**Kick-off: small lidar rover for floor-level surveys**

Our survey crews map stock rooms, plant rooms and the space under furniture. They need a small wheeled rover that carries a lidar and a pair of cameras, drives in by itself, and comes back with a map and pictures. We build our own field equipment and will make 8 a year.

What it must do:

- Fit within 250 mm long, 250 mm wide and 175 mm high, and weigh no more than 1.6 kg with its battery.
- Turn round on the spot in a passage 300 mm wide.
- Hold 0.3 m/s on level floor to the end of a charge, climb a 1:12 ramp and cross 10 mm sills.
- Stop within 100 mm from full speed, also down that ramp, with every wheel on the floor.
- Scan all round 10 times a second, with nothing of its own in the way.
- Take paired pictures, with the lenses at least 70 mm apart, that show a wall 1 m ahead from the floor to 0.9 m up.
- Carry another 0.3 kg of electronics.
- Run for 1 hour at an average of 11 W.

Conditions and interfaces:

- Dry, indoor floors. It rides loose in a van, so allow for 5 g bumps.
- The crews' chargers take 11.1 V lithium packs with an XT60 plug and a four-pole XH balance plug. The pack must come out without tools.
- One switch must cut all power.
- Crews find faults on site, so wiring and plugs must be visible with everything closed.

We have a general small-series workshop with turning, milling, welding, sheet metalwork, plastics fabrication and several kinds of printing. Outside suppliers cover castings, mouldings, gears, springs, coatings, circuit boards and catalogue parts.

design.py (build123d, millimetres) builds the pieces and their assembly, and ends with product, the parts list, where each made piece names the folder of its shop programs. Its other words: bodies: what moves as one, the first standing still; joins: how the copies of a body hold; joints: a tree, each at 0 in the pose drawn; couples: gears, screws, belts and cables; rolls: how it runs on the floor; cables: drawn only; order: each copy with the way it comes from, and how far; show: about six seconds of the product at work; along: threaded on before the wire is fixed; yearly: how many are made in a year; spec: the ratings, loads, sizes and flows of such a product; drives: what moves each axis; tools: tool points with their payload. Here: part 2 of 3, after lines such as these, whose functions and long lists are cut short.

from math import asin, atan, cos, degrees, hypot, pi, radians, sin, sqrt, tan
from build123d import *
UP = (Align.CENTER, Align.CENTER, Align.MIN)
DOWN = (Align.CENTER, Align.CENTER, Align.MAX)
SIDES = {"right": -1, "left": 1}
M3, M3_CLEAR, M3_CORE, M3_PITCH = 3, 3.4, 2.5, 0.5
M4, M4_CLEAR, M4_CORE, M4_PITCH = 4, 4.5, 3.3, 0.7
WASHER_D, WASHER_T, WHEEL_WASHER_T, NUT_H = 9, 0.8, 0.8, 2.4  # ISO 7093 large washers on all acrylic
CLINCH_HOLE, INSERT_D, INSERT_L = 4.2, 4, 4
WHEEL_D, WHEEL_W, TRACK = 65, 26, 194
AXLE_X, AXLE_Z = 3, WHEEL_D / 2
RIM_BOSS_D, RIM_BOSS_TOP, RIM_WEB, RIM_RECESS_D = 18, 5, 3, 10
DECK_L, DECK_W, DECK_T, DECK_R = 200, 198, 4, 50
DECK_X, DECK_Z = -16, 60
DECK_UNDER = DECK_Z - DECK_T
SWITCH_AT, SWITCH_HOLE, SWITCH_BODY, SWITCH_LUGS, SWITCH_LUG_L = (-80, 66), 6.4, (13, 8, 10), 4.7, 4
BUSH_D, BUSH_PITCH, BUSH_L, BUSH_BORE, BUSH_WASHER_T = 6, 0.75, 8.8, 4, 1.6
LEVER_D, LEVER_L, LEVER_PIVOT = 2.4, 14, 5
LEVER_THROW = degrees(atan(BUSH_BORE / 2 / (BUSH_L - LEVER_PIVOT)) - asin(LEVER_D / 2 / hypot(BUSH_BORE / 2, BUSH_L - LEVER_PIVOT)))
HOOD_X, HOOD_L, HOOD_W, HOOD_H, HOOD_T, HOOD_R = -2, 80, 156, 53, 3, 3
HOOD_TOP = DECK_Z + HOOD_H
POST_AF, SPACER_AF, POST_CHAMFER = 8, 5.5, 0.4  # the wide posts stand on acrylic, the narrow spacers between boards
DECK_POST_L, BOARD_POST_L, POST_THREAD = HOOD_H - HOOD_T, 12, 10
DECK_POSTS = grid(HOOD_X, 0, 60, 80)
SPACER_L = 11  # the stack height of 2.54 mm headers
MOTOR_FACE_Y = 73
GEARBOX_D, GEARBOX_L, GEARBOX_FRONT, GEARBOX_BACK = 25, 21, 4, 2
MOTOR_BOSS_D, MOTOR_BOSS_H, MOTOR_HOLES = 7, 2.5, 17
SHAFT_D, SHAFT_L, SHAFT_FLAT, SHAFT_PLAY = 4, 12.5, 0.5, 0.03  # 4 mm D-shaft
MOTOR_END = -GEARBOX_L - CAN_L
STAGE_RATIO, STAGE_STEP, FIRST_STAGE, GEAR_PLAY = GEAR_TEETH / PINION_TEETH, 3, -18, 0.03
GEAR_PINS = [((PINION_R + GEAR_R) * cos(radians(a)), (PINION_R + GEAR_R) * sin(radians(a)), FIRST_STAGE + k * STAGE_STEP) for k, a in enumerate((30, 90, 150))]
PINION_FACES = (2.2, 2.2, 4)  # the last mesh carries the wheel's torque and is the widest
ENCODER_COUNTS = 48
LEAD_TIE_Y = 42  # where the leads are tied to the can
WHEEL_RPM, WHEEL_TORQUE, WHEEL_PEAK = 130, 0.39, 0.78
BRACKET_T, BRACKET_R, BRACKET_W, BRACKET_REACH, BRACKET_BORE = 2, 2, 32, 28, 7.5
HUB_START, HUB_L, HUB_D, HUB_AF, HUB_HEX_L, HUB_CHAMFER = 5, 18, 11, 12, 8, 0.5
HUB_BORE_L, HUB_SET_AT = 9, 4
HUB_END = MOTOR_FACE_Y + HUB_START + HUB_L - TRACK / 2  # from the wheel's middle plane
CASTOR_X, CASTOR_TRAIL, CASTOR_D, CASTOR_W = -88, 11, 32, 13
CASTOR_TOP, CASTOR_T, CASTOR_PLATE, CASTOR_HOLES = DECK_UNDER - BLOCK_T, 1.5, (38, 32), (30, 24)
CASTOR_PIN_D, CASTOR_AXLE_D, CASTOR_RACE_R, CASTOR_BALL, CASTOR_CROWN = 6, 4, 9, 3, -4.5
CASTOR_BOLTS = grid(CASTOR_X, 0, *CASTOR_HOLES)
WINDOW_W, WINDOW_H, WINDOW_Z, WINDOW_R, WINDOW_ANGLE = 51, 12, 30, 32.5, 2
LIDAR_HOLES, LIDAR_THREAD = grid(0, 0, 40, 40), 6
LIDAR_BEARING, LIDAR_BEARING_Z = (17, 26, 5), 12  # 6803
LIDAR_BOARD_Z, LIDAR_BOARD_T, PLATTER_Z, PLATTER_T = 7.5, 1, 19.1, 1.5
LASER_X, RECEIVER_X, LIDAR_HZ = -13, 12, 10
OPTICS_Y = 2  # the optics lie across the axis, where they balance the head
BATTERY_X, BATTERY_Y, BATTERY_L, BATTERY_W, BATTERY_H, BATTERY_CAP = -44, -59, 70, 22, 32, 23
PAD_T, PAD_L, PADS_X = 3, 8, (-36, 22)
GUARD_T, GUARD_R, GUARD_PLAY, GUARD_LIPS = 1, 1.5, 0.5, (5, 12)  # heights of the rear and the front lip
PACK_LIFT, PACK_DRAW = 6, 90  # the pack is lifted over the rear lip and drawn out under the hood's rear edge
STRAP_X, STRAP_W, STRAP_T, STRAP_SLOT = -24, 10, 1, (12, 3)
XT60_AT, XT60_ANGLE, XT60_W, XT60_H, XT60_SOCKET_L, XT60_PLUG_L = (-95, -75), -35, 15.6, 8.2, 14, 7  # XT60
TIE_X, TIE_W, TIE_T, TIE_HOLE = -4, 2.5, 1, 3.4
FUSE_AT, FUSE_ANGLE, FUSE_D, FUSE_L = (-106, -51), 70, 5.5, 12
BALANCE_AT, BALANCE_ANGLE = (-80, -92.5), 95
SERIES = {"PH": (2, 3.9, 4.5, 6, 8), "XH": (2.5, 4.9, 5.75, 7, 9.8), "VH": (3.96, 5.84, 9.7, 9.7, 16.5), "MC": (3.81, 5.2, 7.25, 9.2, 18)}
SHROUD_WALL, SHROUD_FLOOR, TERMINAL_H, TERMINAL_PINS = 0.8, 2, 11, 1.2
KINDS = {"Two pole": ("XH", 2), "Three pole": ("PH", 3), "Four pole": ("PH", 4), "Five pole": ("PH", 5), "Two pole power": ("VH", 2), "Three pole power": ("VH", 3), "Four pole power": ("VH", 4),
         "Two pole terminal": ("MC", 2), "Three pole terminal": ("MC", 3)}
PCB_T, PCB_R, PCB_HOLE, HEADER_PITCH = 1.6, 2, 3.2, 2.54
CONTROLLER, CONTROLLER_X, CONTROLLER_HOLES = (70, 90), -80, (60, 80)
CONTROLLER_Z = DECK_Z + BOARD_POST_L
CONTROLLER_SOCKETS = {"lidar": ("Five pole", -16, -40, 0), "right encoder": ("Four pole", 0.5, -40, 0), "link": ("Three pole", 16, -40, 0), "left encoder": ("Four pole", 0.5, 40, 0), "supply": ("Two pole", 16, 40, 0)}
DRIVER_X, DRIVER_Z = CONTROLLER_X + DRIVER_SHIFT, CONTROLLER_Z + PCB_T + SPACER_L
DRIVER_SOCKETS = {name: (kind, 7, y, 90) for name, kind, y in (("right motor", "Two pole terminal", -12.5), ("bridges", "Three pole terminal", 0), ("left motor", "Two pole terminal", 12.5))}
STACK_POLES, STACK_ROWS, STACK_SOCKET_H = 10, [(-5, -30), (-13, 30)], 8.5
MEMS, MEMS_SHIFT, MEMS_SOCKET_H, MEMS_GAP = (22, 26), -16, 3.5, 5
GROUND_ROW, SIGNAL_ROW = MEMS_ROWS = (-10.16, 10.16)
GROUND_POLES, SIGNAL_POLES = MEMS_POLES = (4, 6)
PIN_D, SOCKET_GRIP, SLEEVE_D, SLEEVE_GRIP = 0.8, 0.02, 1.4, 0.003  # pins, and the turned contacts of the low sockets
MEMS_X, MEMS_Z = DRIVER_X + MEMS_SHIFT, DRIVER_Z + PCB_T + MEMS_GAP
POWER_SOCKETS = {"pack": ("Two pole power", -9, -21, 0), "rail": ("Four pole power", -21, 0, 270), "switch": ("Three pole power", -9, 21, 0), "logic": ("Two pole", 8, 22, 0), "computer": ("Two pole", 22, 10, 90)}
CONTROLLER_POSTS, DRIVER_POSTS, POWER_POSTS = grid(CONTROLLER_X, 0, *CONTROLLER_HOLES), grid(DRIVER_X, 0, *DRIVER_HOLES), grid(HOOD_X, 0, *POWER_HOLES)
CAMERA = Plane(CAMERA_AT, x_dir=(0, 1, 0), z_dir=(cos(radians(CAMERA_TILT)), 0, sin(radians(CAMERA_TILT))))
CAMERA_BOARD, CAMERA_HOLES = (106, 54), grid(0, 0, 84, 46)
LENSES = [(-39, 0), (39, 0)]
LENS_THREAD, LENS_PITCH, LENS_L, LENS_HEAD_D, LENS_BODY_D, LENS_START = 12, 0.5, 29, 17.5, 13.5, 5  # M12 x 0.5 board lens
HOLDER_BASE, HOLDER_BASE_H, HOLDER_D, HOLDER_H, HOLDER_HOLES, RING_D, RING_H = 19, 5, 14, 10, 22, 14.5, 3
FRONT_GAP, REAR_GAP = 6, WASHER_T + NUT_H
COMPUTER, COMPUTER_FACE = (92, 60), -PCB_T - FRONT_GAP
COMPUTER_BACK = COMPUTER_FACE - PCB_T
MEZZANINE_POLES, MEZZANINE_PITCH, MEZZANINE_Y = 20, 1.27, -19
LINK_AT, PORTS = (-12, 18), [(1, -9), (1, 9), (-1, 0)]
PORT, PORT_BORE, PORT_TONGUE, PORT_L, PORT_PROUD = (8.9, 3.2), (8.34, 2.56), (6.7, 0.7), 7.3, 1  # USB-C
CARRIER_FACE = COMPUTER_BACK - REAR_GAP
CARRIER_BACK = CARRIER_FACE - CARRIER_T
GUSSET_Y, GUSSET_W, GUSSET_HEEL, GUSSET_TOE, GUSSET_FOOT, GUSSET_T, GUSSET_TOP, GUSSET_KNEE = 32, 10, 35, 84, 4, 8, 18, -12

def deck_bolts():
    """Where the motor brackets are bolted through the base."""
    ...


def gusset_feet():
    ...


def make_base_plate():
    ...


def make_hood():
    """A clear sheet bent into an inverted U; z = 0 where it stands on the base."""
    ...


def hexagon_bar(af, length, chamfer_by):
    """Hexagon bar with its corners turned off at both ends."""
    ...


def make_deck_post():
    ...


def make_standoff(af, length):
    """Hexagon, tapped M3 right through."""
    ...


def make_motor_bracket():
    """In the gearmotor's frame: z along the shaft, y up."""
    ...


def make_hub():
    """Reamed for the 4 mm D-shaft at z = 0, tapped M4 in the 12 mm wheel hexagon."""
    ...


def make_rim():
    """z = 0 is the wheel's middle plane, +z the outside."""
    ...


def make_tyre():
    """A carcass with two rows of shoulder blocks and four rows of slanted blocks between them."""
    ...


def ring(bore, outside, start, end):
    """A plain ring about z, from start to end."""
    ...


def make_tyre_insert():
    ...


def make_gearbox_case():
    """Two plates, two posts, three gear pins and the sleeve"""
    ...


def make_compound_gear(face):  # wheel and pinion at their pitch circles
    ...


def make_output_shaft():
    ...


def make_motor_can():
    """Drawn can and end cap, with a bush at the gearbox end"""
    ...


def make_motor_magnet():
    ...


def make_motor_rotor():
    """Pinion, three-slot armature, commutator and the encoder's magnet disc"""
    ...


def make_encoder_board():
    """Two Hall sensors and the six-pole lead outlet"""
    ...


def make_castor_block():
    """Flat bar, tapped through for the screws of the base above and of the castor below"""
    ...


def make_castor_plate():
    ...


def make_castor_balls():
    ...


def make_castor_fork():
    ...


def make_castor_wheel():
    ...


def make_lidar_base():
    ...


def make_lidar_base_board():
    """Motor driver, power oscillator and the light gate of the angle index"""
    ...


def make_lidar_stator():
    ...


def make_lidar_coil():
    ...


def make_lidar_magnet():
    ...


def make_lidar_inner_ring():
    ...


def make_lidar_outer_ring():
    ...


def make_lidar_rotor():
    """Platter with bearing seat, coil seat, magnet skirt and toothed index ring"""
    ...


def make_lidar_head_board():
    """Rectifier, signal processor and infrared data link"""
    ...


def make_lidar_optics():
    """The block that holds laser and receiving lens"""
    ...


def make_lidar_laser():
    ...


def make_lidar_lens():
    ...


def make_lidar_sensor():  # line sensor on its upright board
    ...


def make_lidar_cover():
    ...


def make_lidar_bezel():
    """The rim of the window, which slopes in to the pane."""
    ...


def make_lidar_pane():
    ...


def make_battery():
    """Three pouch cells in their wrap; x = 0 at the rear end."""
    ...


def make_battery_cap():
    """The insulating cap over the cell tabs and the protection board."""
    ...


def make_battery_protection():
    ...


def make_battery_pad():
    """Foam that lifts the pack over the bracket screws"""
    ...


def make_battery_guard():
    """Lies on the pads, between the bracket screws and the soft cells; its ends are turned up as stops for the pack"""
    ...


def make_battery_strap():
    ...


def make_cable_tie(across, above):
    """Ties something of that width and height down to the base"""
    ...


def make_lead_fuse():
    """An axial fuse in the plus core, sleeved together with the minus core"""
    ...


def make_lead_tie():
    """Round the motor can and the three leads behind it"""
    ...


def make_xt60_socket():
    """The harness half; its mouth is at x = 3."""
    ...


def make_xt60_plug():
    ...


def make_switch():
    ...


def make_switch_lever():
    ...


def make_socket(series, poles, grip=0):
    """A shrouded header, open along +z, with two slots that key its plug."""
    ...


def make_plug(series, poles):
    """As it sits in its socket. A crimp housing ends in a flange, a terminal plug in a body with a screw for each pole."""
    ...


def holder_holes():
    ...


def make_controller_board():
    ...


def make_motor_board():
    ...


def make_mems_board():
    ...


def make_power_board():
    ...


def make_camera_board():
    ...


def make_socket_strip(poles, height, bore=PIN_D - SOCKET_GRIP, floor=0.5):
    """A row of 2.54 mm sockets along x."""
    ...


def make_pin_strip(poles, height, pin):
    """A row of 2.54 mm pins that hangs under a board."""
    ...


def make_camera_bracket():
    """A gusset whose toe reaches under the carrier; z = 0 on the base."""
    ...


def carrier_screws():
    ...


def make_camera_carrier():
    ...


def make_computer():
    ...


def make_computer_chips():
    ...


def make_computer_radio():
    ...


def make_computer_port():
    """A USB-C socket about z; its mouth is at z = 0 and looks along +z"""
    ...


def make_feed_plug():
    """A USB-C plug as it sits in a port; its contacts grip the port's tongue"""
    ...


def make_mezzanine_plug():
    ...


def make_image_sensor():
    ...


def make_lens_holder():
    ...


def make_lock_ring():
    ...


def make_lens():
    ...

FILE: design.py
def make_lens_glass():
    with BuildPart() as glass:
        with BuildSketch(Plane.XZ):
            with BuildLine():
                edge = LENS_HEAD_D / 2 - 2.6
                Polyline((0, LENS_L - 0.3), (0, LENS_L - 2), (edge, LENS_L - 2), (edge, LENS_L - 1.7))
                TangentArc((0, LENS_L - 0.3), (edge, LENS_L - 1.7), tangent=(1, 0))
            make_face()
        revolve(axis=Axis.Z)
    return glass.part


# ---------------------------------------------------------------- standard parts

def make_screw(d, length):
    """ISO 7380 button head."""
    head, height, key = {3: (5.7, 1.65, 2), 4: (7.6, 2.2, 2.5)}[d]
    with BuildPart() as screw:
        with BuildSketch(Plane.XZ):
            with BuildLine():
                Polyline((key * 0.6, height), (0, height), (0, -length), (d * 0.38, -length), (d / 2, d * 0.12 - length), (d / 2, 0), (head / 2, 0), (head / 2, height * 0.15))
                RadiusArc((head / 2, height * 0.15), (key * 0.6, height), -head * 0.55)
            make_face()
        revolve(axis=Axis.Z)
        with BuildSketch(Plane.XY.offset(height)):
            RegularPolygon(key / 2, 6, major_radius=False)
        extrude(amount=-height * 0.65, mode=Mode.SUBTRACT)
    return screw.part


def make_washer_screw(length):
    """An M3 button head with a large washer captive under it; z = 0 where the washer bears."""
    with BuildPart() as screw:
        Cylinder(WASHER_D / 2, WASHER_T, align=UP)
        with Locations((0, 0, WASHER_T)):
            add(make_screw(M3, length))
    return screw.part


def make_holder_screw():
    """ISO 7045 M2 x 6."""
    with BuildPart() as screw:
        Cylinder(2, 1.6, align=UP)
        fillet(screw.edges().sort_by(Axis.Z)[-1], 0.8)
        Cylinder(1, 6, align=DOWN)
        with Locations((0, 0, 1.6)):
            Box(2, 0.5, 1, align=DOWN, mode=Mode.SUBTRACT)
            Box(0.5, 2, 1, align=DOWN, mode=Mode.SUBTRACT)
    return screw.part


def make_set_screw():
    """ISO 4026 M3 x 4."""
    with BuildPart() as screw:
        Cylinder(M3 / 2, 4, align=DOWN)
        chamfer(screw.edges().sort_by(Axis.Z)[0], 0.36)
        with BuildSketch():
            RegularPolygon(0.75, 6, major_radius=False)
        extrude(amount=-1.5, mode=Mode.SUBTRACT)
    return screw.part


def make_nut():
    """ISO 4032 M3."""
    return make_standoff(5.5, NUT_H)


def make_switch_nut():
    """ISO 4035 M6 x 0.75."""
    with BuildPart() as nut:
        add(hexagon_bar(10, 3.2, 0.6))
        Hole(BUSH_D / 2)
    return nut.part


def make_clinch_nut():
    with BuildPart() as nut:
        Cylinder(3.15, 1.5, align=UP)
        Cylinder(CLINCH_HOLE / 2, 0.9, align=DOWN)
        Hole(M3 / 2)
    return nut.part


# ---------------------------------------------------------------- places

FLIP = Rot(180, 0, 0)
MOTOR = {side: Plane((AXLE_X, s * MOTOR_FACE_Y, AXLE_Z), x_dir=(-s, 0, 0), z_dir=(0, s, 0)).location for side, s in SIDES.items()}
WHEEL = {side: at * Pos(0, 0, TRACK / 2 - MOTOR_FACE_Y) for side, at in MOTOR.items()}
LIDAR = Pos(HOOD_X, 0, HOOD_TOP)
HEAD = LIDAR * Rot(0, 0, WINDOW_ANGLE)
CASTOR = Pos(CASTOR_X, 0, CASTOR_TOP)
SWITCH = Pos(*SWITCH_AT, DECK_UNDER)
PACK = Pos(BATTERY_X, BATTERY_Y, DECK_Z + PAD_T + GUARD_T)
XT60 = Pos(*XT60_AT, DECK_Z) * Rot(0, 0, XT60_ANGLE)
FUSE = Pos(*FUSE_AT, DECK_Z) * Rot(0, 0, FUSE_ANGLE)
BALANCE = Pos(*BALANCE_AT, DECK_Z + SERIES["XH"][2] / 2 - SHROUD_WALL) * Rot(0, 0, BALANCE_ANGLE) * Rot(90, 0, 0) * Pos(0, 0, -SERIES["XH"][4] / 2)
STACK = CAMERA.location
LYING = Pos(0, TERMINAL_PINS, SERIES["MC"][2] / 2) * Rot(90, 0, 0)
SOCKETS = {name: (kind, Pos(middle + x, y, z + PCB_T) * Rot(0, 0, angle) * (LYING if KINDS[kind][0] == "MC" else Pos()), board)
           for board, middle, z, sockets in (("Controller board-1", CONTROLLER_X, CONTROLLER_Z, CONTROLLER_SOCKETS), ("Power board-1", HOOD_X, CONTROLLER_Z, POWER_SOCKETS), ("Motor board-1", DRIVER_X, DRIVER_Z, DRIVER_SOCKETS))
           for name, (kind, x, y, angle) in sockets.items()}
LINK = STACK * Pos(*LINK_AT, COMPUTER_BACK) * FLIP
PORT_MOUTHS = [STACK * Plane((s * (COMPUTER[0] / 2 + PORT_PROUD), up, COMPUTER_FACE + PORT[1] / 2), x_dir=(0, 1, 0), z_dir=(s, 0, 0)).location for s, up in PORTS]
FEED = PORT_MOUTHS[0]


def sockets_of(kind):
    return [at for other, at, _ in SOCKETS.values() if other == kind]


def contacts_of(row, poles):
    """The contacts of a low socket under the MEMS board."""
    return [Pos(MEMS_X + (k - (poles - 1) / 2) * HEADER_PITCH, row, DRIVER_Z + PCB_T) for k in range(poles)]


if __name__ == "__main__":
    screw5, screw6, wheel_screw = make_screw(M3, 5), make_screw(M3, 6), make_screw(M4, 10)
    screw8, screw10, screw20 = (make_washer_screw(length) for length in (8, 10, 20))
    set_screw, holder_screw, nut, clinch_nut = make_set_screw(), make_holder_screw(), make_nut(), make_clinch_nut()
    washer, wheel_washer, insert = ring(3.2, WASHER_D, 0, WASHER_T), ring(4.3, 9, 0, WHEEL_WASHER_T), ring(M3, INSERT_D, -INSERT_L, 0)
    board_post, spacer_post, front_spacer = make_standoff(POST_AF, BOARD_POST_L), make_standoff(SPACER_AF, SPACER_L), make_standoff(SPACER_AF, FRONT_GAP)
    deck_post, bracket, hub, gusset = make_deck_post(), make_motor_bracket(), make_hub(), make_camera_bracket()
    rim, tyre, tyre_insert, pad = make_rim(), make_tyre(), make_tyre_insert(), make_battery_pad()
    gearbox, shaft, can, magnet, rotor, encoder = make_gearbox_case(), make_output_shaft(), make_motor_can(), make_motor_magnet(), make_motor_rotor(), make_encoder_board()
    first_gear, second_gear, third_gear = (make_compound_gear(face) for face in PINION_FACES)
    sensor, holder, lock_ring, lens, glass, port, coil = make_image_sensor(), make_lens_holder(), make_lock_ring(), make_lens(), make_lens_glass(), make_computer_port(), make_lidar_coil()
    stack_socket, stack_pins = make_socket_strip(STACK_POLES, STACK_SOCKET_H), make_pin_strip(STACK_POLES, SPACER_L - STACK_SOCKET_H, 6)
    ground_socket, mems_socket = (make_socket_strip(poles, MEMS_SOCKET_H, SLEEVE_D, 0) for poles in MEMS_POLES)
    ground_pins, mems_pins = (make_pin_strip(poles, MEMS_GAP - MEMS_SOCKET_H, 2.8) for poles in MEMS_POLES)
    lead_tie, sleeve = make_lead_tie(), ring(PIN_D - SLEEVE_GRIP, SLEEVE_D, 0, MEMS_SOCKET_H)
    socket, plug = ({kind: make(*sizes) for kind, sizes in KINDS.items()} for make in (make_socket, make_plug))
    assembly = Compound(children=[
        Pos(0, 0, DECK_UNDER) * make_base_plate(),  # Base plate-1
        Pos(HOOD_X, 0, DECK_Z) * make_hood(),  # Hood-1
        *[Pos(x, y, DECK_Z) * deck_post for x, y in DECK_POSTS],  # Deck post
        *[Pos(x, y, DECK_UNDER) * FLIP * screw10 for x, y in DECK_POSTS],  # Deck screw
        *[Pos(x, y, HOOD_TOP) * screw10 for x, y in DECK_POSTS],  # Hood screw
        *[at * bracket for at in MOTOR.values()],  # Motor bracket
        *[Pos(x, y, DECK_UNDER - BRACKET_T) * FLIP * clinch_nut for x, y in deck_bolts()],  # Clinch nut
        *[Pos(x, y, DECK_Z) * screw10 for x, y in deck_bolts()],  # Bracket screw
        *[at * Pos(s * MOTOR_HOLES / 2, 0, BRACKET_T) * screw5 for at in MOTOR.values() for s in (-1, 1)],  # Motor screw
        *[at * gearbox for at in MOTOR.values()],  # Gearbox case
        *[at * Pos(*GEAR_PINS[0]) * first_gear for at in MOTOR.values()],  # First gear
        *[at * Pos(*GEAR_PINS[1]) * second_gear for at in MOTOR.values()],  # Second gear
        *[at * Pos(*GEAR_PINS[2]) * third_gear for at in MOTOR.values()],  # Third gear
        *[at * shaft for at in MOTOR.values()],  # Output shaft
        *[at * can for at in MOTOR.values()],  # Motor can
        *[at * Rot(0, 0, a) * magnet for at in MOTOR.values() for a in (25, 205)],  # Motor magnet
        *[at * rotor for at in MOTOR.values()],  # Motor rotor
        *[at * Rot(0, 0, SIDES[side] * 90) * encoder for side, at in MOTOR.items()],  # Encoder board
        *[Pos(AXLE_X, s * LEAD_TIE_Y, AXLE_Z) * lead_tie for s in SIDES.values()],  # Lead tie
        *[at * Pos(0, 0, HUB_START) * hub for at in MOTOR.values()],  # Hub
        *[at * Pos(0, SHAFT_FLAT - SHAFT_D / 2 - 4, HUB_START + HUB_SET_AT) * Rot(90, 0, 0) * set_screw for at in MOTOR.values()],  # Set screw
        *[at * rim for at in WHEEL.values()],  # Rim
        *[at * tyre for at in WHEEL.values()],  # Tyre
        *[at * tyre_insert for at in WHEEL.values()],  # Tyre insert
        *[at * Pos(0, 0, HUB_END + RIM_WEB) * wheel_washer for at in WHEEL.values()],  # Wheel washer
        *[at * Pos(0, 0, HUB_END + RIM_WEB + WHEEL_WASHER_T) * wheel_screw for at in WHEEL.values()],  # Wheel screw
        *[Pos(x, y, DECK_Z) * board_post for x, y in POWER_POSTS + CONTROLLER_POSTS],  # Board post
        *[Pos(x, y, CONTROLLER_Z + PCB_T) * spacer_post for x, y in DRIVER_POSTS],  # Spacer post
        *[Pos(x, y, DECK_Z) * screw10 for x, y in CASTOR_BOLTS],  # Post screw
        *[Pos(x, y, DECK_UNDER) * FLIP * screw10 for x, y in POWER_POSTS + CONTROLLER_POSTS],  # Post screw
        *[Pos(x, y, CASTOR_TOP - CASTOR_T) * FLIP * screw6 for x, y in CASTOR_BOLTS],  # Castor screw
        CASTOR * make_castor_block(),  # Castor block-1
        CASTOR * make_castor_plate(),  # Castor plate-1
        CASTOR * make_castor_balls(),  # Castor balls-1
        CASTOR * make_castor_fork(),  # Castor fork-1
        Pos(CASTOR_X - CASTOR_TRAIL, 0, CASTOR_D / 2) * Rot(90, 0, 0) * make_castor_wheel(),  # Castor wheel-1
        Pos(HOOD_X, 0, CONTROLLER_Z) * make_power_board(),  # Power board-1
        Pos(CONTROLLER_X, 0, CONTROLLER_Z) * make_controller_board(),  # Controller board-1
        Pos(DRIVER_X, 0, DRIVER_Z) * make_motor_board(),  # Motor board-1
        Pos(MEMS_X, 0, MEMS_Z) * make_mems_board(),  # MEMS board-1
        *[Pos(x, y, CONTROLLER_Z + PCB_T) * screw6 for x, y in POWER_POSTS + CONTROLLER_POSTS],  # Board screw
        *[Pos(x, y, CONTROLLER_Z) * FLIP * screw6 for x, y in DRIVER_POSTS],  # Board screw
        *[Pos(x, y, DRIVER_Z + PCB_T) * screw6 for x, y in DRIVER_POSTS],  # Board screw
        *[Pos(DRIVER_X + x, y, z + PCB_T) * stack_socket for z in (CONTROLLER_Z, DRIVER_Z) for x, y in STACK_ROWS],  # Stacking socket
        *[Pos(DRIVER_X + x, y, DRIVER_Z) * stack_pins for x, y in STACK_ROWS],  # Stacking pins
        Pos(MEMS_X, SIGNAL_ROW, DRIVER_Z + PCB_T) * mems_socket,  # MEMS socket-1
        *[at * sleeve for at in contacts_of(SIGNAL_ROW, SIGNAL_POLES)],  # Socket contact
        Pos(MEMS_X, SIGNAL_ROW, MEMS_Z) * mems_pins,  # MEMS pins-1
        Pos(MEMS_X, GROUND_ROW, DRIVER_Z + PCB_T) * ground_socket,  # Ground socket-1
        *[at * sleeve for at in contacts_of(GROUND_ROW, GROUND_POLES)],  # Ground contact
        Pos(MEMS_X, GROUND_ROW, MEMS_Z) * ground_pins,  # Ground pins-1
        *[at * socket["Two pole"] for at in sockets_of("Two pole")],  # Two pole socket
        *[at * plug["Two pole"] for at in sockets_of("Two pole")],  # Two pole plug
        *[at * socket["Three pole"] for at in sockets_of("Three pole")],  # Three pole socket
        *[at * plug["Three pole"] for at in sockets_of("Three pole")],  # Three pole plug
        *[at * socket["Four pole"] for at in sockets_of("Four pole")],  # Four pole socket
        *[at * plug["Four pole"] for at in sockets_of("Four pole")],  # Four pole plug
        *[at * socket["Five pole"] for at in sockets_of("Five pole")],  # Five pole socket
        *[at * plug["Five pole"] for at in sockets_of("Five pole")],  # Five pole plug
        *[at * socket["Two pole power"] for at in sockets_of("Two pole power")],  # Two pole power socket
        *[at * plug["Two pole power"] for at in sockets_of("Two pole power")],  # Two pole power plug
        *[at * socket["Three pole power"] for at in sockets_of("Three pole power")],  # Three pole power socket
        *[at * plug["Three pole power"] for at in sockets_of("Three pole power")],  # Three pole power plug
        *[at * socket["Four pole power"] for at in sockets_of("Four pole power")],  # Four pole power socket
        *[at * plug["Four pole power"] for at in sockets_of("Four pole power")],  # Four pole power plug
        *[at * socket["Two pole terminal"] for at in sockets_of("Two pole terminal")],  # Two pole terminal socket
        *[at * plug["Two pole terminal"] for at in sockets_of("Two pole terminal")],  # Two pole terminal plug
        *[at * socket["Three pole terminal"] for at in sockets_of("Three pole terminal")],  # Three pole terminal socket
        *[at * plug["Three pole terminal"] for at in sockets_of("Three pole terminal")],  # Three pole terminal plug
        SWITCH * make_switch(),  # Main switch-1
        SWITCH * Pos(0, 0, LEVER_PIVOT) * Rot(0, LEVER_THROW, 0) * make_switch_lever(),  # Switch lever-1
        SWITCH * Pos(0, 0, DECK_T) * ring(6.4, 12, 0, BUSH_WASHER_T),  # Switch washer-1
        SWITCH * Pos(0, 0, DECK_T + BUSH_WASHER_T) * make_switch_nut(),  # Switch nut-1
        *[Pos(x, BATTERY_Y, DECK_Z) * pad for x in PADS_X],  # Battery pad
        PACK * Pos(BATTERY_L / 2, 0, -GUARD_T) * make_battery_guard(),  # Battery guard-1
        PACK * make_battery(),  # Battery-1
        PACK * make_battery_cap(),  # Battery cap-1
        PACK * make_battery_protection(),  # Battery protection-1
        Pos(STRAP_X, BATTERY_Y, DECK_Z) * make_battery_strap(),  # Battery strap-1
        XT60 * make_xt60_socket(),  # XT60 socket-1
        XT60 * make_xt60_plug(),  # XT60 plug-1
        XT60 * Pos(TIE_X, 0, 0) * make_cable_tie(XT60_W, XT60_H),  # Cable tie-1
        FUSE * Pos(0, 0, FUSE_D / 2) * make_lead_fuse(),  # Lead fuse-1
        FUSE * make_cable_tie(FUSE_D, FUSE_D),  # Harness tie-1
        BALANCE * make_plug("XH", 4),  # Balance plug-1
        LIDAR * make_lidar_base(),  # Lidar base-1
        LIDAR * make_lidar_base_board(),  # Lidar base board-1
        LIDAR * make_lidar_stator(),  # Lidar stator-1
        *[LIDAR * Pos(0, 0, z) * coil for z in (LIDAR_BOARD_Z + LIDAR_BOARD_T, 11.2)],  # Lidar coil
        LIDAR * make_lidar_inner_ring(),  # Lidar inner ring-1
        HEAD * make_lidar_outer_ring(),  # Lidar outer ring-1
        HEAD * make_lidar_rotor(),  # Lidar rotor-1
        HEAD * make_lidar_magnet(),  # Lidar magnet-1
        HEAD * make_lidar_head_board(),  # Lidar head board-1
        HEAD * make_lidar_optics(),  # Lidar optics-1
        HEAD * Pos(LASER_X, OPTICS_Y + 6, WINDOW_Z) * Rot(90, 0, 0) * make_lidar_laser(),  # Lidar laser-1
        HEAD * Pos(RECEIVER_X, OPTICS_Y + 1, WINDOW_Z) * Rot(90, 0, 0) * make_lidar_lens(),  # Lidar lens-1
        HEAD * make_lidar_sensor(),  # Lidar sensor-1
        HEAD * make_lidar_cover(),  # Lidar cover-1
        HEAD * make_lidar_bezel(),  # Lidar bezel-1
        HEAD * make_lidar_pane(),  # Lidar pane-1
        *[LIDAR * Pos(x, y, -HOOD_T) * FLIP * screw8 for x, y in LIDAR_HOLES],  # Lidar screw
        *[Pos(0, s * GUSSET_Y, DECK_Z) * gusset for s in SIDES.values()],  # Camera bracket
        *[Pos(x, y, DECK_Z) * FLIP * insert for x, y in gusset_feet()],  # Insert
        *[STACK * Pos(x, y, CARRIER_BACK) * insert for x, y in carrier_screws()],  # Insert
        *[Pos(x, y, DECK_UNDER) * FLIP * screw10 for x, y in gusset_feet()],  # Foot screw
        STACK * Pos(0, 0, CARRIER_BACK) * make_camera_carrier(),  # Camera carrier-1
        *[STACK * Pos(x, y, CARRIER_FACE) * screw8 for x, y in carrier_screws()],  # Carrier screw
        *[STACK * Pos(x, y, CARRIER_BACK) * FLIP * screw20 for x, y in CAMERA_HOLES],  # Stack screw
        *[STACK * Pos(x, y, CARRIER_FACE) * washer for x, y in CAMERA_HOLES],  # Washer
        *[STACK * Pos(x, y, z) * nut for z in (CARRIER_FACE + WASHER_T, 0) for x, y in CAMERA_HOLES],  # Stack nut
        STACK * Pos(0, 0, COMPUTER_BACK) * make_computer(),  # Computer-1
        STACK * Pos(0, 0, COMPUTER_FACE) * make_computer_chips(),  # Computer chips-1
        STACK * Pos(24, 16, COMPUTER_FACE) * make_computer_radio(),  # Computer radio-1
        *[at * port for at in PORT_MOUTHS],  # Computer port
        LINK * make_socket(*KINDS["Three pole"], SOCKET_GRIP),  # Computer header-1
        LINK * plug["Three pole"],  # Three pole plug-2
        FEED * make_feed_plug(),  # Feed plug-1
        *[STACK * Pos(x, y, COMPUTER_FACE) * front_spacer for x, y in CAMERA_HOLES],  # Front spacer
        STACK * Pos(0, 0, -PCB_T) * make_camera_board(),  # Camera board-1
        STACK * Pos(0, MEZZANINE_Y, -PCB_T) * make_mezzanine_plug(),  # Mezzanine plug-1
        *[STACK * Pos(x, y) * sensor for x, y in LENSES],  # Image sensor
        *[STACK * Pos(x, y) * holder for x, y in LENSES],  # Lens holder
        *[STACK * Pos(x, y, -PCB_T) * FLIP * holder_screw for x, y in holder_holes()],  # Holder screw
        *[STACK * Pos(x, y, HOLDER_H) * lock_ring for x, y in LENSES],  # Lock ring
        *[STACK * Pos(x, y) * lens for x, y in LENSES],  # Lens
        *[STACK * Pos(x, y) * glass for x, y in LENSES],  # Lens glass
    ])


# ---------------------------------------------------------------- product

def some(name, first, last=None):
    """The copies name-first to name-last; with one number, the first so many."""
    return [f"{name}-{k}" for k in (range(1, first + 1) if last is None else range(first, last + 1))]


def made(folder, material, finish, **more):
    return {"folder": folder, "material": material, "finish": finish, **more}


def bought(name, finish, material, grams, **more):
    return {"bought": name, "finish": finish, "material": material, "grams": grams, **more}


def thread(d, pitch, start, end, male=False):
    return {"male": male, "d": d, "pitch": pitch, "from": start, "to": end}


def put(copies, way=None, travel=30):
    return {"put": copies if isinstance(copies, list) else [copies], **({"from": list(way), "travel": travel} if way else {})}


def spot(place, x=0, y=0, z=0):
    return tuple((place * Pos(x, y, z)).position)


def cable(d, finish, *points):
    """A cable on the chassis that runs smoothly through the points."""
    p = [Vector(point) for point in points]
    legs = [(b - a).normalized() for a, b in zip(p, p[1:])]
    ways = [legs[0], *[(a + b).normalized() for a, b in zip(legs, legs[1:])], legs[-1]]
    return {"d": d, "finish": finish, "through": [["chassis", [round(v, 2) for v in at], [round(v, 3) for v in way]] for at, way in zip(p, ways)]}


def hairpin(x, start, end):
    """The points of a lead that leaves the pack's front at start (y, z), turns back on a half circle from x on, and arrives at end."""
    middle, half = (Vector(x, *start) + Vector(x, *end)) / 2, (Vector(x, *start) - Vector(x, *end)) / 2
    return [(PACK_FRONT, *start), *[tuple(middle + half * cos(a) + Vector(half.length * sin(a), 0, 0)) for a in map(radians, range(0, 181, 30))]]


def from_plug(name, pole=None, rise=3):
    """The first two points of a cable that leaves a plug, or of the wire of one pole."""
    kind, place = ("Three pole", LINK) if name == "computer link" else SOCKETS[name][:2]
    series, poles = KINDS[kind]
    pitch, *_, mated = SERIES[series]
    along = (pole - (poles + 1) / 2) * pitch if pole else 0
    return spot(place, along, 0, mated), spot(place, along, 0, mated + rise)


def to_plug(name, pole=None, rise=3):
    return from_plug(name, pole, rise)[::-1]


def standoff(af, length, material, grams, depth=None):
    """A bought hexagon standoff, tapped M3 through, or so deep at each end."""
    holes = [(0, depth), (length, length - depth)] if depth else [(length, 0)]
    return bought(f"hexagon standoff M3 x {length}, {af} across flats, {material}, tapped at both ends", "nickel" if material == "brass" else material, material, grams,
                  threads=[thread(M3, M3_PITCH, [0, 0, a], [0, 0, b]) for a, b in holes])


ABOVE, BELOW, FORWARD, BACKWARD = (0, 0, 1), (0, 0, -1), tuple(CAMERA.z_dir), tuple(-CAMERA.z_dir)
ALONG_LEVER = Vector(0, 0, LEVER_L).rotate(Axis.Y, LEVER_THROW)
GEARMOTOR = f"DC gear motor 25 x 60, 12 V 2 A stall, spur gearbox 45.7:1 with hardened steel gears, 130 rpm, Hall encoder {ENCODER_COUNTS} counts"
SCANNER = "360 degree lidar 75.7 x 40.8, 5 V 2 W, brushless direct drive, 10 Hz"
SWIVEL = "plate swivel castor 32 mm, 44 high, 10 kg"
MODEL_WHEEL = "model car wheel 65 x 26 for a 12 mm hexagon, with tyre and foam insert"
LIPO = "lithium polymer battery 11.1 V 1500 mAh with protection board (cuts off at 15 A), thermistor and balance plug"
SBC = "single-board computer 92 x 60 with radio, two parallel camera ports on its expansion socket, serial header and three USB-C ports, 5 V 3.5 W"
BOARD_LENS = "board lens M12 x 0.5, 2.8 mm"
XT60_PAIR = "XT60 plug and socket, 30 A"
TOGGLE = "miniature toggle switch, on-off, 6 A, bush M6 x 0.75"
STAGES = ("First", "Second", "Third")
SOLD_AS = {"PH": ("JST PH", 2, "white plastic", 0.08), "XH": ("JST XH", 3, "white plastic", 0.15), "VH": ("shrouded JST VH", 10, "white plastic", 0.5), "MC": ("3.81 mm pluggable terminal", 8, "#6fae7c plastic", 0.6)}  # name, amperes, finish, grams a pole
BLACK, LIDAR_BLACK, YELLOW, RED = "black plastic", "#232325 plastic", "#f5bb22 plastic", "#e0352a rubber"

pieces = {
    "Base plate": made("base_plate", "acrylic", "clear"),
    "Hood": made("hood", "acrylic", "clear"),
    "Camera carrier": made("camera_carrier", "acrylic", "clear"),
    "Camera bracket": made("camera_bracket", "PA12", BLACK),
    "Castor block": made("castor_block", "mild steel S235", "zinc steel"),
    "Motor bracket": made("motor_bracket", "steel DC01", "zinc steel"),
    "Hub": made("hub", "brass C360", "brass"),
    "Battery pad": made("battery_pad", "foam", "grey foam"),
    "Battery guard": made("battery_guard", "PET", "clear"),
    "Controller board": made("controller_board", "FR4", "#2a5ca8 plastic"),
    "Motor board": made("motor_board", "FR4", "#2a5ca8 plastic"),
    "MEMS board": made("mems_board", "FR4", "#2a5ca8 plastic"),
    "Power board": made("power_board", "FR4", "#2a5ca8 plastic"),
    "Camera board": made("camera_board", "FR4", "#34353c plastic"),
    "Deck post": standoff(POST_AF, DECK_POST_L, "aluminium", 7, POST_THREAD),
    "Board post": standoff(POST_AF, BOARD_POST_L, "aluminium", 1.6),
    "Spacer post": standoff(SPACER_AF, SPACER_L, "brass", 1.8),
    "Front spacer": standoff(SPACER_AF, FRONT_GAP, "brass", 1),
    "Rim": bought(MODEL_WHEEL, "#1558c8 plastic", "ABS", 11),
    "Tyre": bought(MODEL_WHEEL, "black rubber", "rubber", 19),
    "Tyre insert": bought(MODEL_WHEEL, "grey foam", "foam", 1),
    "Gearbox case": bought(GEARMOTOR, "steel", "steel", 29, threads=[thread(M3, M3_PITCH, [s * MOTOR_HOLES / 2, 0, 0], [s * MOTOR_HOLES / 2, 0, -GEARBOX_FRONT]) for s in (-1, 1)]),
    **{f"{stage} gear": bought(GEARMOTOR, "steel", "hardened steel", 1.2) for stage in STAGES},
    "Output shaft": bought(GEARMOTOR, "steel", "steel", 3.5),
    "Motor can": bought(GEARMOTOR, "zinc steel", "steel", 21),
    "Motor magnet": bought(GEARMOTOR, "dark grey plastic", "ferrite", 6),
    "Motor rotor": bought(GEARMOTOR, "copper", "steel", 26),
    "Encoder board": bought(GEARMOTOR, "#23307a plastic", "FR4", 3),
    "Castor plate": bought(SWIVEL, "zinc steel", "steel", 16),
    "Castor balls": bought(SWIVEL, "steel", "steel", 2),
    "Castor fork": bought(SWIVEL, "zinc steel", "steel", 22),
    "Castor wheel": bought(SWIVEL, "dark grey plastic", "PA6", 8),
    "Lidar base": bought(SCANNER, LIDAR_BLACK, "PC", 34, threads=[thread(M3, M3_PITCH, [x, y, 0], [x, y, LIDAR_THREAD]) for x, y in LIDAR_HOLES]),
    "Lidar base board": bought(SCANNER, "green plastic", "FR4", 11),
    "Lidar stator": bought(SCANNER, "copper", "steel", 34),
    "Lidar coil": bought(SCANNER, "copper", "copper", 6),
    "Lidar inner ring": bought(SCANNER, "steel", "steel", 3),
    "Lidar outer ring": bought(SCANNER, "steel", "steel", 5),
    "Lidar rotor": bought(SCANNER, "dark grey plastic", "PC", 22),
    "Lidar magnet": bought(SCANNER, "nickel", "ferrite", 10),
    "Lidar head board": bought(SCANNER, "green plastic", "FR4", 9),
    "Lidar optics": bought(SCANNER, "aluminium", "aluminium", 21),
    "Lidar laser": bought(SCANNER, "brass", "brass", 4),
    "Lidar lens": bought(SCANNER, BLACK, "glass", 3),
    "Lidar sensor": bought(SCANNER, "green plastic", "FR4", 2),
    "Lidar cover": bought(SCANNER, LIDAR_BLACK, "PC", 16),
    "Lidar bezel": bought(SCANNER, "#6e2a30 plastic", "PC", 2),
    "Lidar pane": bought(SCANNER, "#0c0709 plastic", "PC", 2),
    "Battery": bought(LIPO, "#b5adaa plastic", "pouch cells", 118),
    "Battery cap": bought(LIPO, YELLOW, "PET", 3),
    "Battery protection": bought(LIPO, "green plastic", "FR4", 4),
    "Balance plug": bought("JST XH balance plug, four poles", "white plastic", "PA6", 0.5),
    "Battery strap": bought("hook-and-loop strap 10 x 150", "#aaa5a2 fabric", "fabric", 1.5),
    "XT60 socket": bought(XT60_PAIR, YELLOW, "PA6", 3.5),
    "XT60 plug": bought(XT60_PAIR, YELLOW, "PA6", 3.5),

    "Cable tie": bought("cable tie 2.5 x 100", YELLOW, "PA6", 0.3, flexible=True),
    "Lead tie": bought("cable tie 2.5 x 140", BLACK, "PA6", 0.4, flexible=True),
    "Harness tie": bought("cable tie 2.5 x 100", "white plastic", "PA6", 0.2, flexible=True),
    "Lead fuse": bought("axial fuse 10 A 32 V, sleeved into the lead", "light grey rubber", "PVC", 0.6),
    "Main switch": bought(TOGGLE, "#2a4a9a plastic", "bakelite", 3, threads=[thread(BUSH_D, BUSH_PITCH, [0, 0, 0], [0, 0, BUSH_L], male=True)]),
    "Switch lever": bought(TOGGLE, "nickel", "brass", 0.8),
    "Stacking socket": bought("socket strip 1 x 10, 2.54 mm", BLACK, "PBT-GF30", 0.9),
    "Stacking pins": bought("pin strip 1 x 10, 2.54 mm", BLACK, "brass", 0.6),
    "MEMS socket": bought("low socket strip 1 x 6, 2.54 mm", BLACK, "PBT-GF30", 0.2),
    "Socket contact": bought("low socket strip 1 x 6, 2.54 mm", "tin", "brass", 0.03),
    "MEMS pins": bought("low pin strip 1 x 6, 2.54 mm", BLACK, "brass", 0.3),
    "Ground socket": bought("low socket strip 1 x 4, 2.54 mm", BLACK, "PBT-GF30", 0.13),
    "Ground contact": bought("low socket strip 1 x 4, 2.54 mm", "tin", "brass", 0.03),
    "Ground pins": bought("low pin strip 1 x 4, 2.54 mm", BLACK, "brass", 0.2),
    **{f"{kind} {half}": bought(f"{name} socket and plug, {poles} poles, {amperes} A", finish, "PA6", round(grams * poles, 2))
       for kind, (series, poles) in KINDS.items() for name, amperes, finish, grams in [SOLD_AS[series]] for half in ("socket", "plug")},
    "Computer": bought(SBC, "#24523c plastic", "FR4", 24),
    "Computer chips": bought(SBC, BLACK, "epoxy", 4),
    "Computer radio": bought(SBC, "tin", "steel", 1),
    "Computer port": bought(SBC, "tin", "steel", 1),
    "Computer header": bought(SBC, "white plastic", "PA6", 0.25),
    "Feed plug": bought("USB-C plug of a two-core supply lead, 5 V 3 A", BLACK, "PVC", 2.5),
    "Mezzanine plug": bought("board-to-board plug 2 x 20, 1.27 mm", BLACK, "PBT-GF30", 0.8),
    "Image sensor": bought("CMOS image sensor MT9V034, 1/3 inch, 752 x 480, global shutter, CLCC-48, 3.3 V 0.2 W", "dark grey plastic", "ceramic", 0.7),
    "Lens holder": bought("M12 lens holder, screws 22 apart", BLACK, "PC", 1.8, threads=[thread(LENS_THREAD, LENS_PITCH, [0, 0, HOLDER_H], [0, 0, HOLDER_BASE_H - 1.5])] + [thread(2, 0.4, [0, s * HOLDER_HOLES / 2, 0], [0, s * HOLDER_HOLES / 2, HOLDER_BASE_H]) for s in (-1, 1)]),
    "Lock ring": bought("M12 x 0.5 lens lock ring", "white plastic", "acetal (POM)", 0.3, threads=[thread(LENS_THREAD, LENS_PITCH, [0, 0, 0], [0, 0, RING_H])]),
    "Lens": bought(BOARD_LENS, "#26262a plastic", "aluminium", 5, threads=[thread(LENS_THREAD, LENS_PITCH, [0, 0, HOLDER_H + RING_H + 1], [0, 0, LENS_START], male=True)]),
    "Lens glass": bought(BOARD_LENS, "#10141c plastic", "glass", 0.5),
    # On acrylic the screws get 0.3 N m, or 500 N: 9 MPa under a washer and 11 MPa under a post. They take no threadlocker, which crazes it
    **{name: bought(f"button head screw M3 x {length} with captive washer {WASHER_D} x {WASHER_T}, ISO 10644", "zinc steel", "steel", grams, threads=[thread(M3, M3_PITCH, [0, 0, 0], [0, 0, WASHER_T - length], male=True)])
       for length, grams, names in ((8, 1, ["Lidar screw", "Carrier screw"]), (10, 1.1, ["Deck screw", "Hood screw", "Post screw", "Foot screw", "Bracket screw"]), (20, 1.5, ["Stack screw"])) for name in names},
    "Washer": bought("large washer ISO 7093 M3", "zinc steel", "steel", 0.35),
    # The motor, castor, wheel and set screws are bought with a nylon locking patch
    **{name: {"bought": standard, "finish": "brass" if name == "Insert" else "zinc steel"} for standard, names in {
        "ISO7380 M3x5": ["Motor screw"],
        "ISO7380 M3x6": ["Castor screw", "Board screw"],
        "ISO7380 M4x10": ["Wheel screw"],
        "ISO7045 M2x6": ["Holder screw"],
        "ISO4026 M3x4": ["Set screw"],
        "ISO4032 M3": ["Stack nut"],
        "ISO4035 M6x0.75": ["Switch nut"],
        "ISO7089 M6": ["Switch washer"],
        "ISO7089 M4": ["Wheel washer"],
        "CLINCH M3": ["Clinch nut"],
        "INSERT M3x4": ["Insert"],
    }.items() for name in names},
}

LIDAR_FIXED = [f"Lidar {part}-1" for part in ("base", "base board", "stator", "coil", "inner ring")]
LIDAR_HEAD = [f"Lidar {part}-1" for part in ("rotor", "outer ring", "magnet", "head board", "optics", "laser", "lens", "sensor", "cover", "bezel", "pane")] + ["Lidar coil-2"]
MEMS_STRIPS = {"MEMS pins-1": some("Socket contact", SIGNAL_POLES), "Ground pins-1": some("Ground contact", GROUND_POLES)}
SLEEVES = [copy for contacts in MEMS_STRIPS.values() for copy in contacts]
PLUGS = {name: [f"{kind} {half}-{[key for key, value in SOCKETS.items() if value[0] == kind].index(name) + 1}" for half in ("socket", "plug")] for name, (kind, _, _) in SOCKETS.items()}
COMPUTER_PARTS = ["Computer chips-1", "Computer radio-1", "Computer header-1"] + some("Computer port", len(PORTS))

bodies = {"chassis": ["Base plate-1"], "lidar head": LIDAR_HEAD, "castor fork": ["Castor fork-1", "Castor balls-1"], "castor wheel": ["Castor wheel-1"], "switch lever": ["Switch lever-1"]}
joints = [
    {"name": "lidar", "type": "hinge", "on": "chassis", "moves": "lidar head", "at": spot(LIDAR, z=LIDAR_BEARING_Z + LIDAR_BEARING[2] / 2), "axis": ABOVE},
    {"name": "castor swivel", "type": "hinge", "on": "chassis", "moves": "castor fork", "at": spot(CASTOR, z=CASTOR_CROWN), "axis": ABOVE},
    {"name": "castor wheel", "type": "hinge", "on": "castor fork", "moves": "castor wheel", "at": [CASTOR_X - CASTOR_TRAIL, 0, CASTOR_D / 2], "axis": [0, 1, 0]},
    {"name": "main switch", "type": "hinge", "on": "chassis", "moves": "switch lever", "at": spot(SWITCH, z=LEVER_PIVOT), "axis": [0, 1, 0], "range": [-2 * LEVER_THROW, 0], "holds_by": ["Switch lever-1", "Main switch-1"]},
]
drives = [{"joint": "lidar", "by": ["Lidar stator-1", "Lidar magnet-1"], "rated": 0.005, "peak": 0.015, "speed": 360 * LIDAR_HZ}]
couples, drive_steps, wheel_steps = [], [], []
for k, (side, s) in enumerate(SIDES.items(), 1):
    outward, gears = (0, s, 0), [f"{stage} gear-{k}" for stage in STAGES]
    bodies[f"{side} wheel"] = [f"{name}-{k}" for name in ("Output shaft", "Hub", "Set screw", "Rim", "Tyre", "Tyre insert", "Wheel washer", "Wheel screw")]
    joints.append({"name": f"{side} wheel", "type": "hinge", "on": "chassis", "moves": f"{side} wheel", "at": spot(MOTOR[side]), "axis": [0, 1, 0]})
    drives.append({"joint": f"{side} wheel", "by": [f"Gearbox case-{k}", f"Output shaft-{k}"], "rated": WHEEL_TORQUE, "peak": WHEEL_PEAK, "speed": 6 * WHEEL_RPM})
    train = [(f"{side} wheel", f"Output shaft-{k}", None), *[(f"{side} gear {n + 1}", gears[n], GEAR_PINS[n]) for n in (2, 1, 0)], (f"{side} rotor", f"Motor rotor-{k}", (0, 0, -GEARBOX_L - 2))]
    for (driver, driver_copy, _), (name, copy, at) in zip(train, train[1:]):
        bodies[name] = [copy]
        joints.append({"name": name, "type": "hinge", "on": "chassis", "moves": name, "at": spot(MOTOR[side], *at), "axis": [0, 1, 0]})
        couples.append({"follows": name, "drive": driver, "ratio": -STAGE_RATIO, "between": [copy, driver_copy], "unit": True})
    drive_steps += [
        {"group": f"{side} drive", "steps": [
            put(f"Motor bracket-{k}"),
            put(some("Clinch nut", 4 * k - 3, 4 * k), BELOW, 5),
            put([f"{name}-{k}" for name in ("Gearbox case", "Output shaft", "Motor can", "Motor rotor", "Encoder board")] + gears + some("Motor magnet", 2 * k - 1, 2 * k), (0, -s, 0), 45),
            put(some("Motor screw", 2 * k - 1, 2 * k), outward, 15),
            put(f"Hub-{k}", outward, 15),
            put(f"Set screw-{k}", BELOW, 15),
            {"put": [f"Lead tie-{k}"], "in_place": "tied"}]},
        put(f"@{side} drive", BELOW, 40)]
    wheel_steps += [put([f"Rim-{k}", f"Tyre-{k}", f"Tyre insert-{k}"], outward), put(f"Wheel washer-{k}", outward, 15), put(f"Wheel screw-{k}", outward, 25)]

joins = [
    *[[f"Clinch nut-{n}", f"Motor bracket-{(n + 3) // 4}", "press"] for n in range(1, 9)],
    # The knurled inserts are pressed in hot, so that the nylon flows round them
    *[[f"Insert-{n}", f"Camera bracket-{(n - 1) // 2 % 2 + 1}", "press"] for n in range(1, 9)],
    *[[f"Tyre-{k}", f"Rim-{k}", "glue"] for k in (1, 2)],
    *[[f"Stacking socket-{k}", "Controller board-1", "solder"] for k in (1, 2)],
    # Each of the motor board's two rows is one stack-through header, drawn as its socket and its pins
    *[[copy, "Motor board-1", "solder"] for copy in some("Stacking socket", 3, 4) + some("Stacking pins", 2) + SLEEVES],
    *[[strip, "MEMS board-1", "solder"] for strip in MEMS_STRIPS],
    # Header pins are gripped by spring contacts and pull out by hand
    *[[strip, copy, "press"] for strip, contacts in MEMS_STRIPS.items() for copy in contacts],
    *[[f"Stacking pins-{k}", f"Stacking socket-{k}", "press"] for k in (1, 2)],
    *[[PLUGS[name][0], board, "solder"] for name, (_, _, board) in SOCKETS.items()],
    *[[copy, "Camera board-1", "solder"] for copy in some("Image sensor", 2) + ["Mezzanine plug-1"]],
    *[[copy, "Computer-1", "solder"] for copy in COMPUTER_PARTS],
    # The computer's two plugs are gripped by their spring contacts and pull out by hand
    ["Feed plug-1", "Computer port-1", "press"],
    ["Three pole plug-2", "Computer header-1", "press"],
    *[[f"Lens glass-{k}", f"Lens-{k}", "glue"] for k in (1, 2)],
    ["Battery protection-1", "Battery-1", "solder"],
    *[[f"Lead tie-{k}", f"Motor can-{k}", "tie"] for k in (1, 2)],
    *[[pad, sheet, "glue"] for pad in some("Battery pad", 2) for sheet in ("Base plate-1", "Battery guard-1")],
    # The strap closes under the base by hook and loop
    ["Battery strap-1", "Battery-1", "tie"],
    *[[tie, held, "tie"] for tie, copy in (("Cable tie-1", "XT60 socket-1"), ("Harness tie-1", "Lead fuse-1")) for held in (copy, "Base plate-1")],
    # The balance plug hangs on its lead and lies on the base
    ["Balance plug-1", "Base plate-1", "rests"],
]

order = [
    put("Base plate-1"),
    *drive_steps,
    put(some("Bracket screw", 8), ABOVE, 15),
    put("Castor block-1", BELOW, 15),
    put(some("Post screw", 4), ABOVE, 15),
    put([f"Castor {part}-1" for part in ("plate", "balls", "fork", "wheel")], BELOW),
    put(some("Castor screw", 4), BELOW, 40),
    put(some("Board post", 8) + some("Deck post", 4), ABOVE, 15),
    put(some("Post screw", 5, 12) + some("Deck screw", 4), BELOW, 15),
    {"put": ["Main switch-1", "Switch lever-1"], "path": [(0, 0, -BUSH_L - 0.2), tuple(-ALONG_LEVER)]},
    {"put": ["Switch washer-1"], "path": [(0, 0, BUSH_L - DECK_T + 0.2), tuple(ALONG_LEVER)]},
    {"put": ["Switch nut-1"], "path": [(0, 0, BUSH_L - DECK_T - BUSH_WASHER_T + 0.2), tuple(ALONG_LEVER)]},
    put(["XT60 socket-1", "Lead fuse-1"], ABOVE, 15),
    {"put": ["Cable tie-1", "Harness tie-1"], "in_place": "tied"},
    {"group": "power", "steps": [put("Power board-1"), put([PLUGS[name][0] for name in POWER_SOCKETS], ABOVE, 10)]},
    put("@power", ABOVE, 50),
    put(some("Board screw", 4), ABOVE, 15),
    {"group": "controller", "steps": [
        put("Controller board-1"),
        put(some("Stacking socket", 2), ABOVE, 10),
        put([PLUGS[name][0] for name in CONTROLLER_SOCKETS], ABOVE, 10),
        put(some("Spacer post", 4), ABOVE, 15),
        put(some("Board screw", 9, 12), BELOW, 15)]},
    put("@controller", ABOVE),
    put(some("Board screw", 5, 8), ABOVE, 15),
    {"group": "driver", "steps": [
        put("Motor board-1"),
        put(some("Stacking pins", 2), BELOW, 10),
        put(some("Stacking socket", 3, 4) + ["MEMS socket-1", "Ground socket-1"] + SLEEVES, ABOVE, 10),
        put([PLUGS[name][0] for name in DRIVER_SOCKETS], ABOVE, 15)]},
    put("@driver", ABOVE),
    put(some("Board screw", 13, 16), ABOVE, 15),
    {"group": "mems", "steps": [put("MEMS board-1"), put(list(MEMS_STRIPS), BELOW, 10)]},
    put("@mems", ABOVE, 15),
    put(some("Battery pad", 2), ABOVE, 55),
    put("Battery guard-1", ABOVE, 55),
    put([PLUGS[name][1] for name in POWER_SOCKETS], ABOVE, 15),
    put([PLUGS[name][1] for name in DRIVER_SOCKETS], (1, 0, 0), 10),
    *[{"group": f"gusset {k}", "steps": [put(f"Camera bracket-{k}"), put(some("Insert", 2 * k - 1, 2 * k), BELOW, 8), put(some("Insert", 2 * k + 3, 2 * k + 4), FORWARD, 8)]} for k in (1, 2)],
    *[{"group": f"lens {k}", "steps": [put([f"Lens-{k}", f"Lens glass-{k}"]), put(f"Lock ring-{k}", BACKWARD, 12)]} for k in (1, 2)],
    {"group": "cameras", "steps": [
        put("Camera board-1"),
        put("Mezzanine plug-1", BACKWARD, 10),
        put(some("Image sensor", 2), FORWARD, 10),
        put(some("Lens holder", 2), FORWARD, 10),
        put(some("Holder screw", 4), BACKWARD, 10),
        put("@lens 1", FORWARD, 12),
        put("@lens 2", FORWARD, 12)]},
    {"group": "front", "steps": [
        put("Camera carrier-1"),
        put("@gusset 1", tuple(-CAMERA.y_dir)),
        put("@gusset 2", tuple(-CAMERA.y_dir)),
        put(some("Carrier screw", 4), FORWARD, 15),
        # The four long screws are locked in the carrier first; each board slides onto them and is made fast before the next
        put(some("Stack screw", 4), BACKWARD, 22),
        put(some("Washer", 4), FORWARD, 20),
        put(some("Stack nut", 4), FORWARD, 20),
        put(["Computer-1"] + COMPUTER_PARTS, FORWARD),
        put(some("Front spacer", 4), FORWARD, 15),
        put("@cameras", FORWARD),
        put(some("Stack nut", 5, 8), FORWARD, 12)]},
    put("@front", (1, 0, 0), 60),
    put(some("Foot screw", 4), BELOW, 15),
    *wheel_steps,
    put([PLUGS[name][1] for name in CONTROLLER_SOCKETS], ABOVE, 10),
    {"put": ["Three pole plug-2"], "path": [tuple(CAMERA.z_dir * -10), (0, 0, 40)]},
    put("Feed plug-1", (0, 1, 0), 15),
    {"group": "hood", "steps": [put("Hood-1"), put(LIDAR_FIXED + LIDAR_HEAD, ABOVE, 15), put(some("Lidar screw", 4), BELOW, 60)]},
    put("@hood", ABOVE, 60),
    put(some("Hood screw", 4), ABOVE, 15),
    # The pack goes in last, from the rear, through its slack strap, which is then drawn tight under the base; it comes out for charging without a tool
    {"put": ["Battery-1", "Battery cap-1", "Battery protection-1"], "path": [(0, 0, PACK_LIFT), (-PACK_DRAW, 0, 0)]},
    {"put": ["Battery strap-1"], "in_place": "tied"},
    put("XT60 plug-1", tuple(XT60.x_axis.direction), 10),
    put("Balance plug-1", ABOVE, 15),
]

# Rails:
#   pack 11.1 V (9 to 12.6 V), 16.7 Wh, cut off at 15 A: XT60, a 10 A fuse in the lead just behind it, then on the power board a 5 A fuse and the main switch
#   motors 11.1 V, 4 A peak: power board to the motor board; a MOSFET bridge with 1 us of dead time and a shunt for each wheel, which coasts in reset
#   5 V, 3 A: TPS5430 on the power board; computer and cameras 0.9 A through the computer's USB-C supply port, lidar 0.4 A, controller 0.1 A, both encoders 0.02 A
#   3.3 V, 0.8 A: regulator on the controller board; microcontroller and MEMS board
# Each motor has a pair from its terminal plug on the motor board, each encoder four cores to the controller, which divides its 5 V signals down to 3.2 V for a timer and ramps the wheels at 1.5 m/s2 at most.
# The lidar has five cores (5 V, ground, two serial, speed) to the controller; the computer has a serial link of three cores to it.
# The cameras reach the computer's two parallel ports by the mezzanine plug. There is no brake and no stop button: the main switch cuts the drives.
PACK_FRONT, ENCODER_Y = BATTERY_X + BATTERY_L, MOTOR_FACE_Y + MOTOR_END - PCB_T - 2.5
OUTLET_X, ARCH_Z = AXLE_X - 11.8, DECK_Z + PAD_T + GUARD_T + BATTERY_H + PACK_LIFT + 3.5
cables = [
    # pack to XT60: plus, minus, and the balance lead
    cable(3.4, RED, *hairpin(34, (-57.5, 83), (-72.9, 65.7)), (22, -72.9, 69), (0, -72.9, 75), (-28, -72.9, 71), (-46, -73, 67), (-60, -78, 66), (-72, -84, 67), (-80, -86.5, 66.3), spot(XT60, 13, -3.6, XT60_H / 2 + 0.6), spot(XT60, 10, -3.6, XT60_H / 2)),
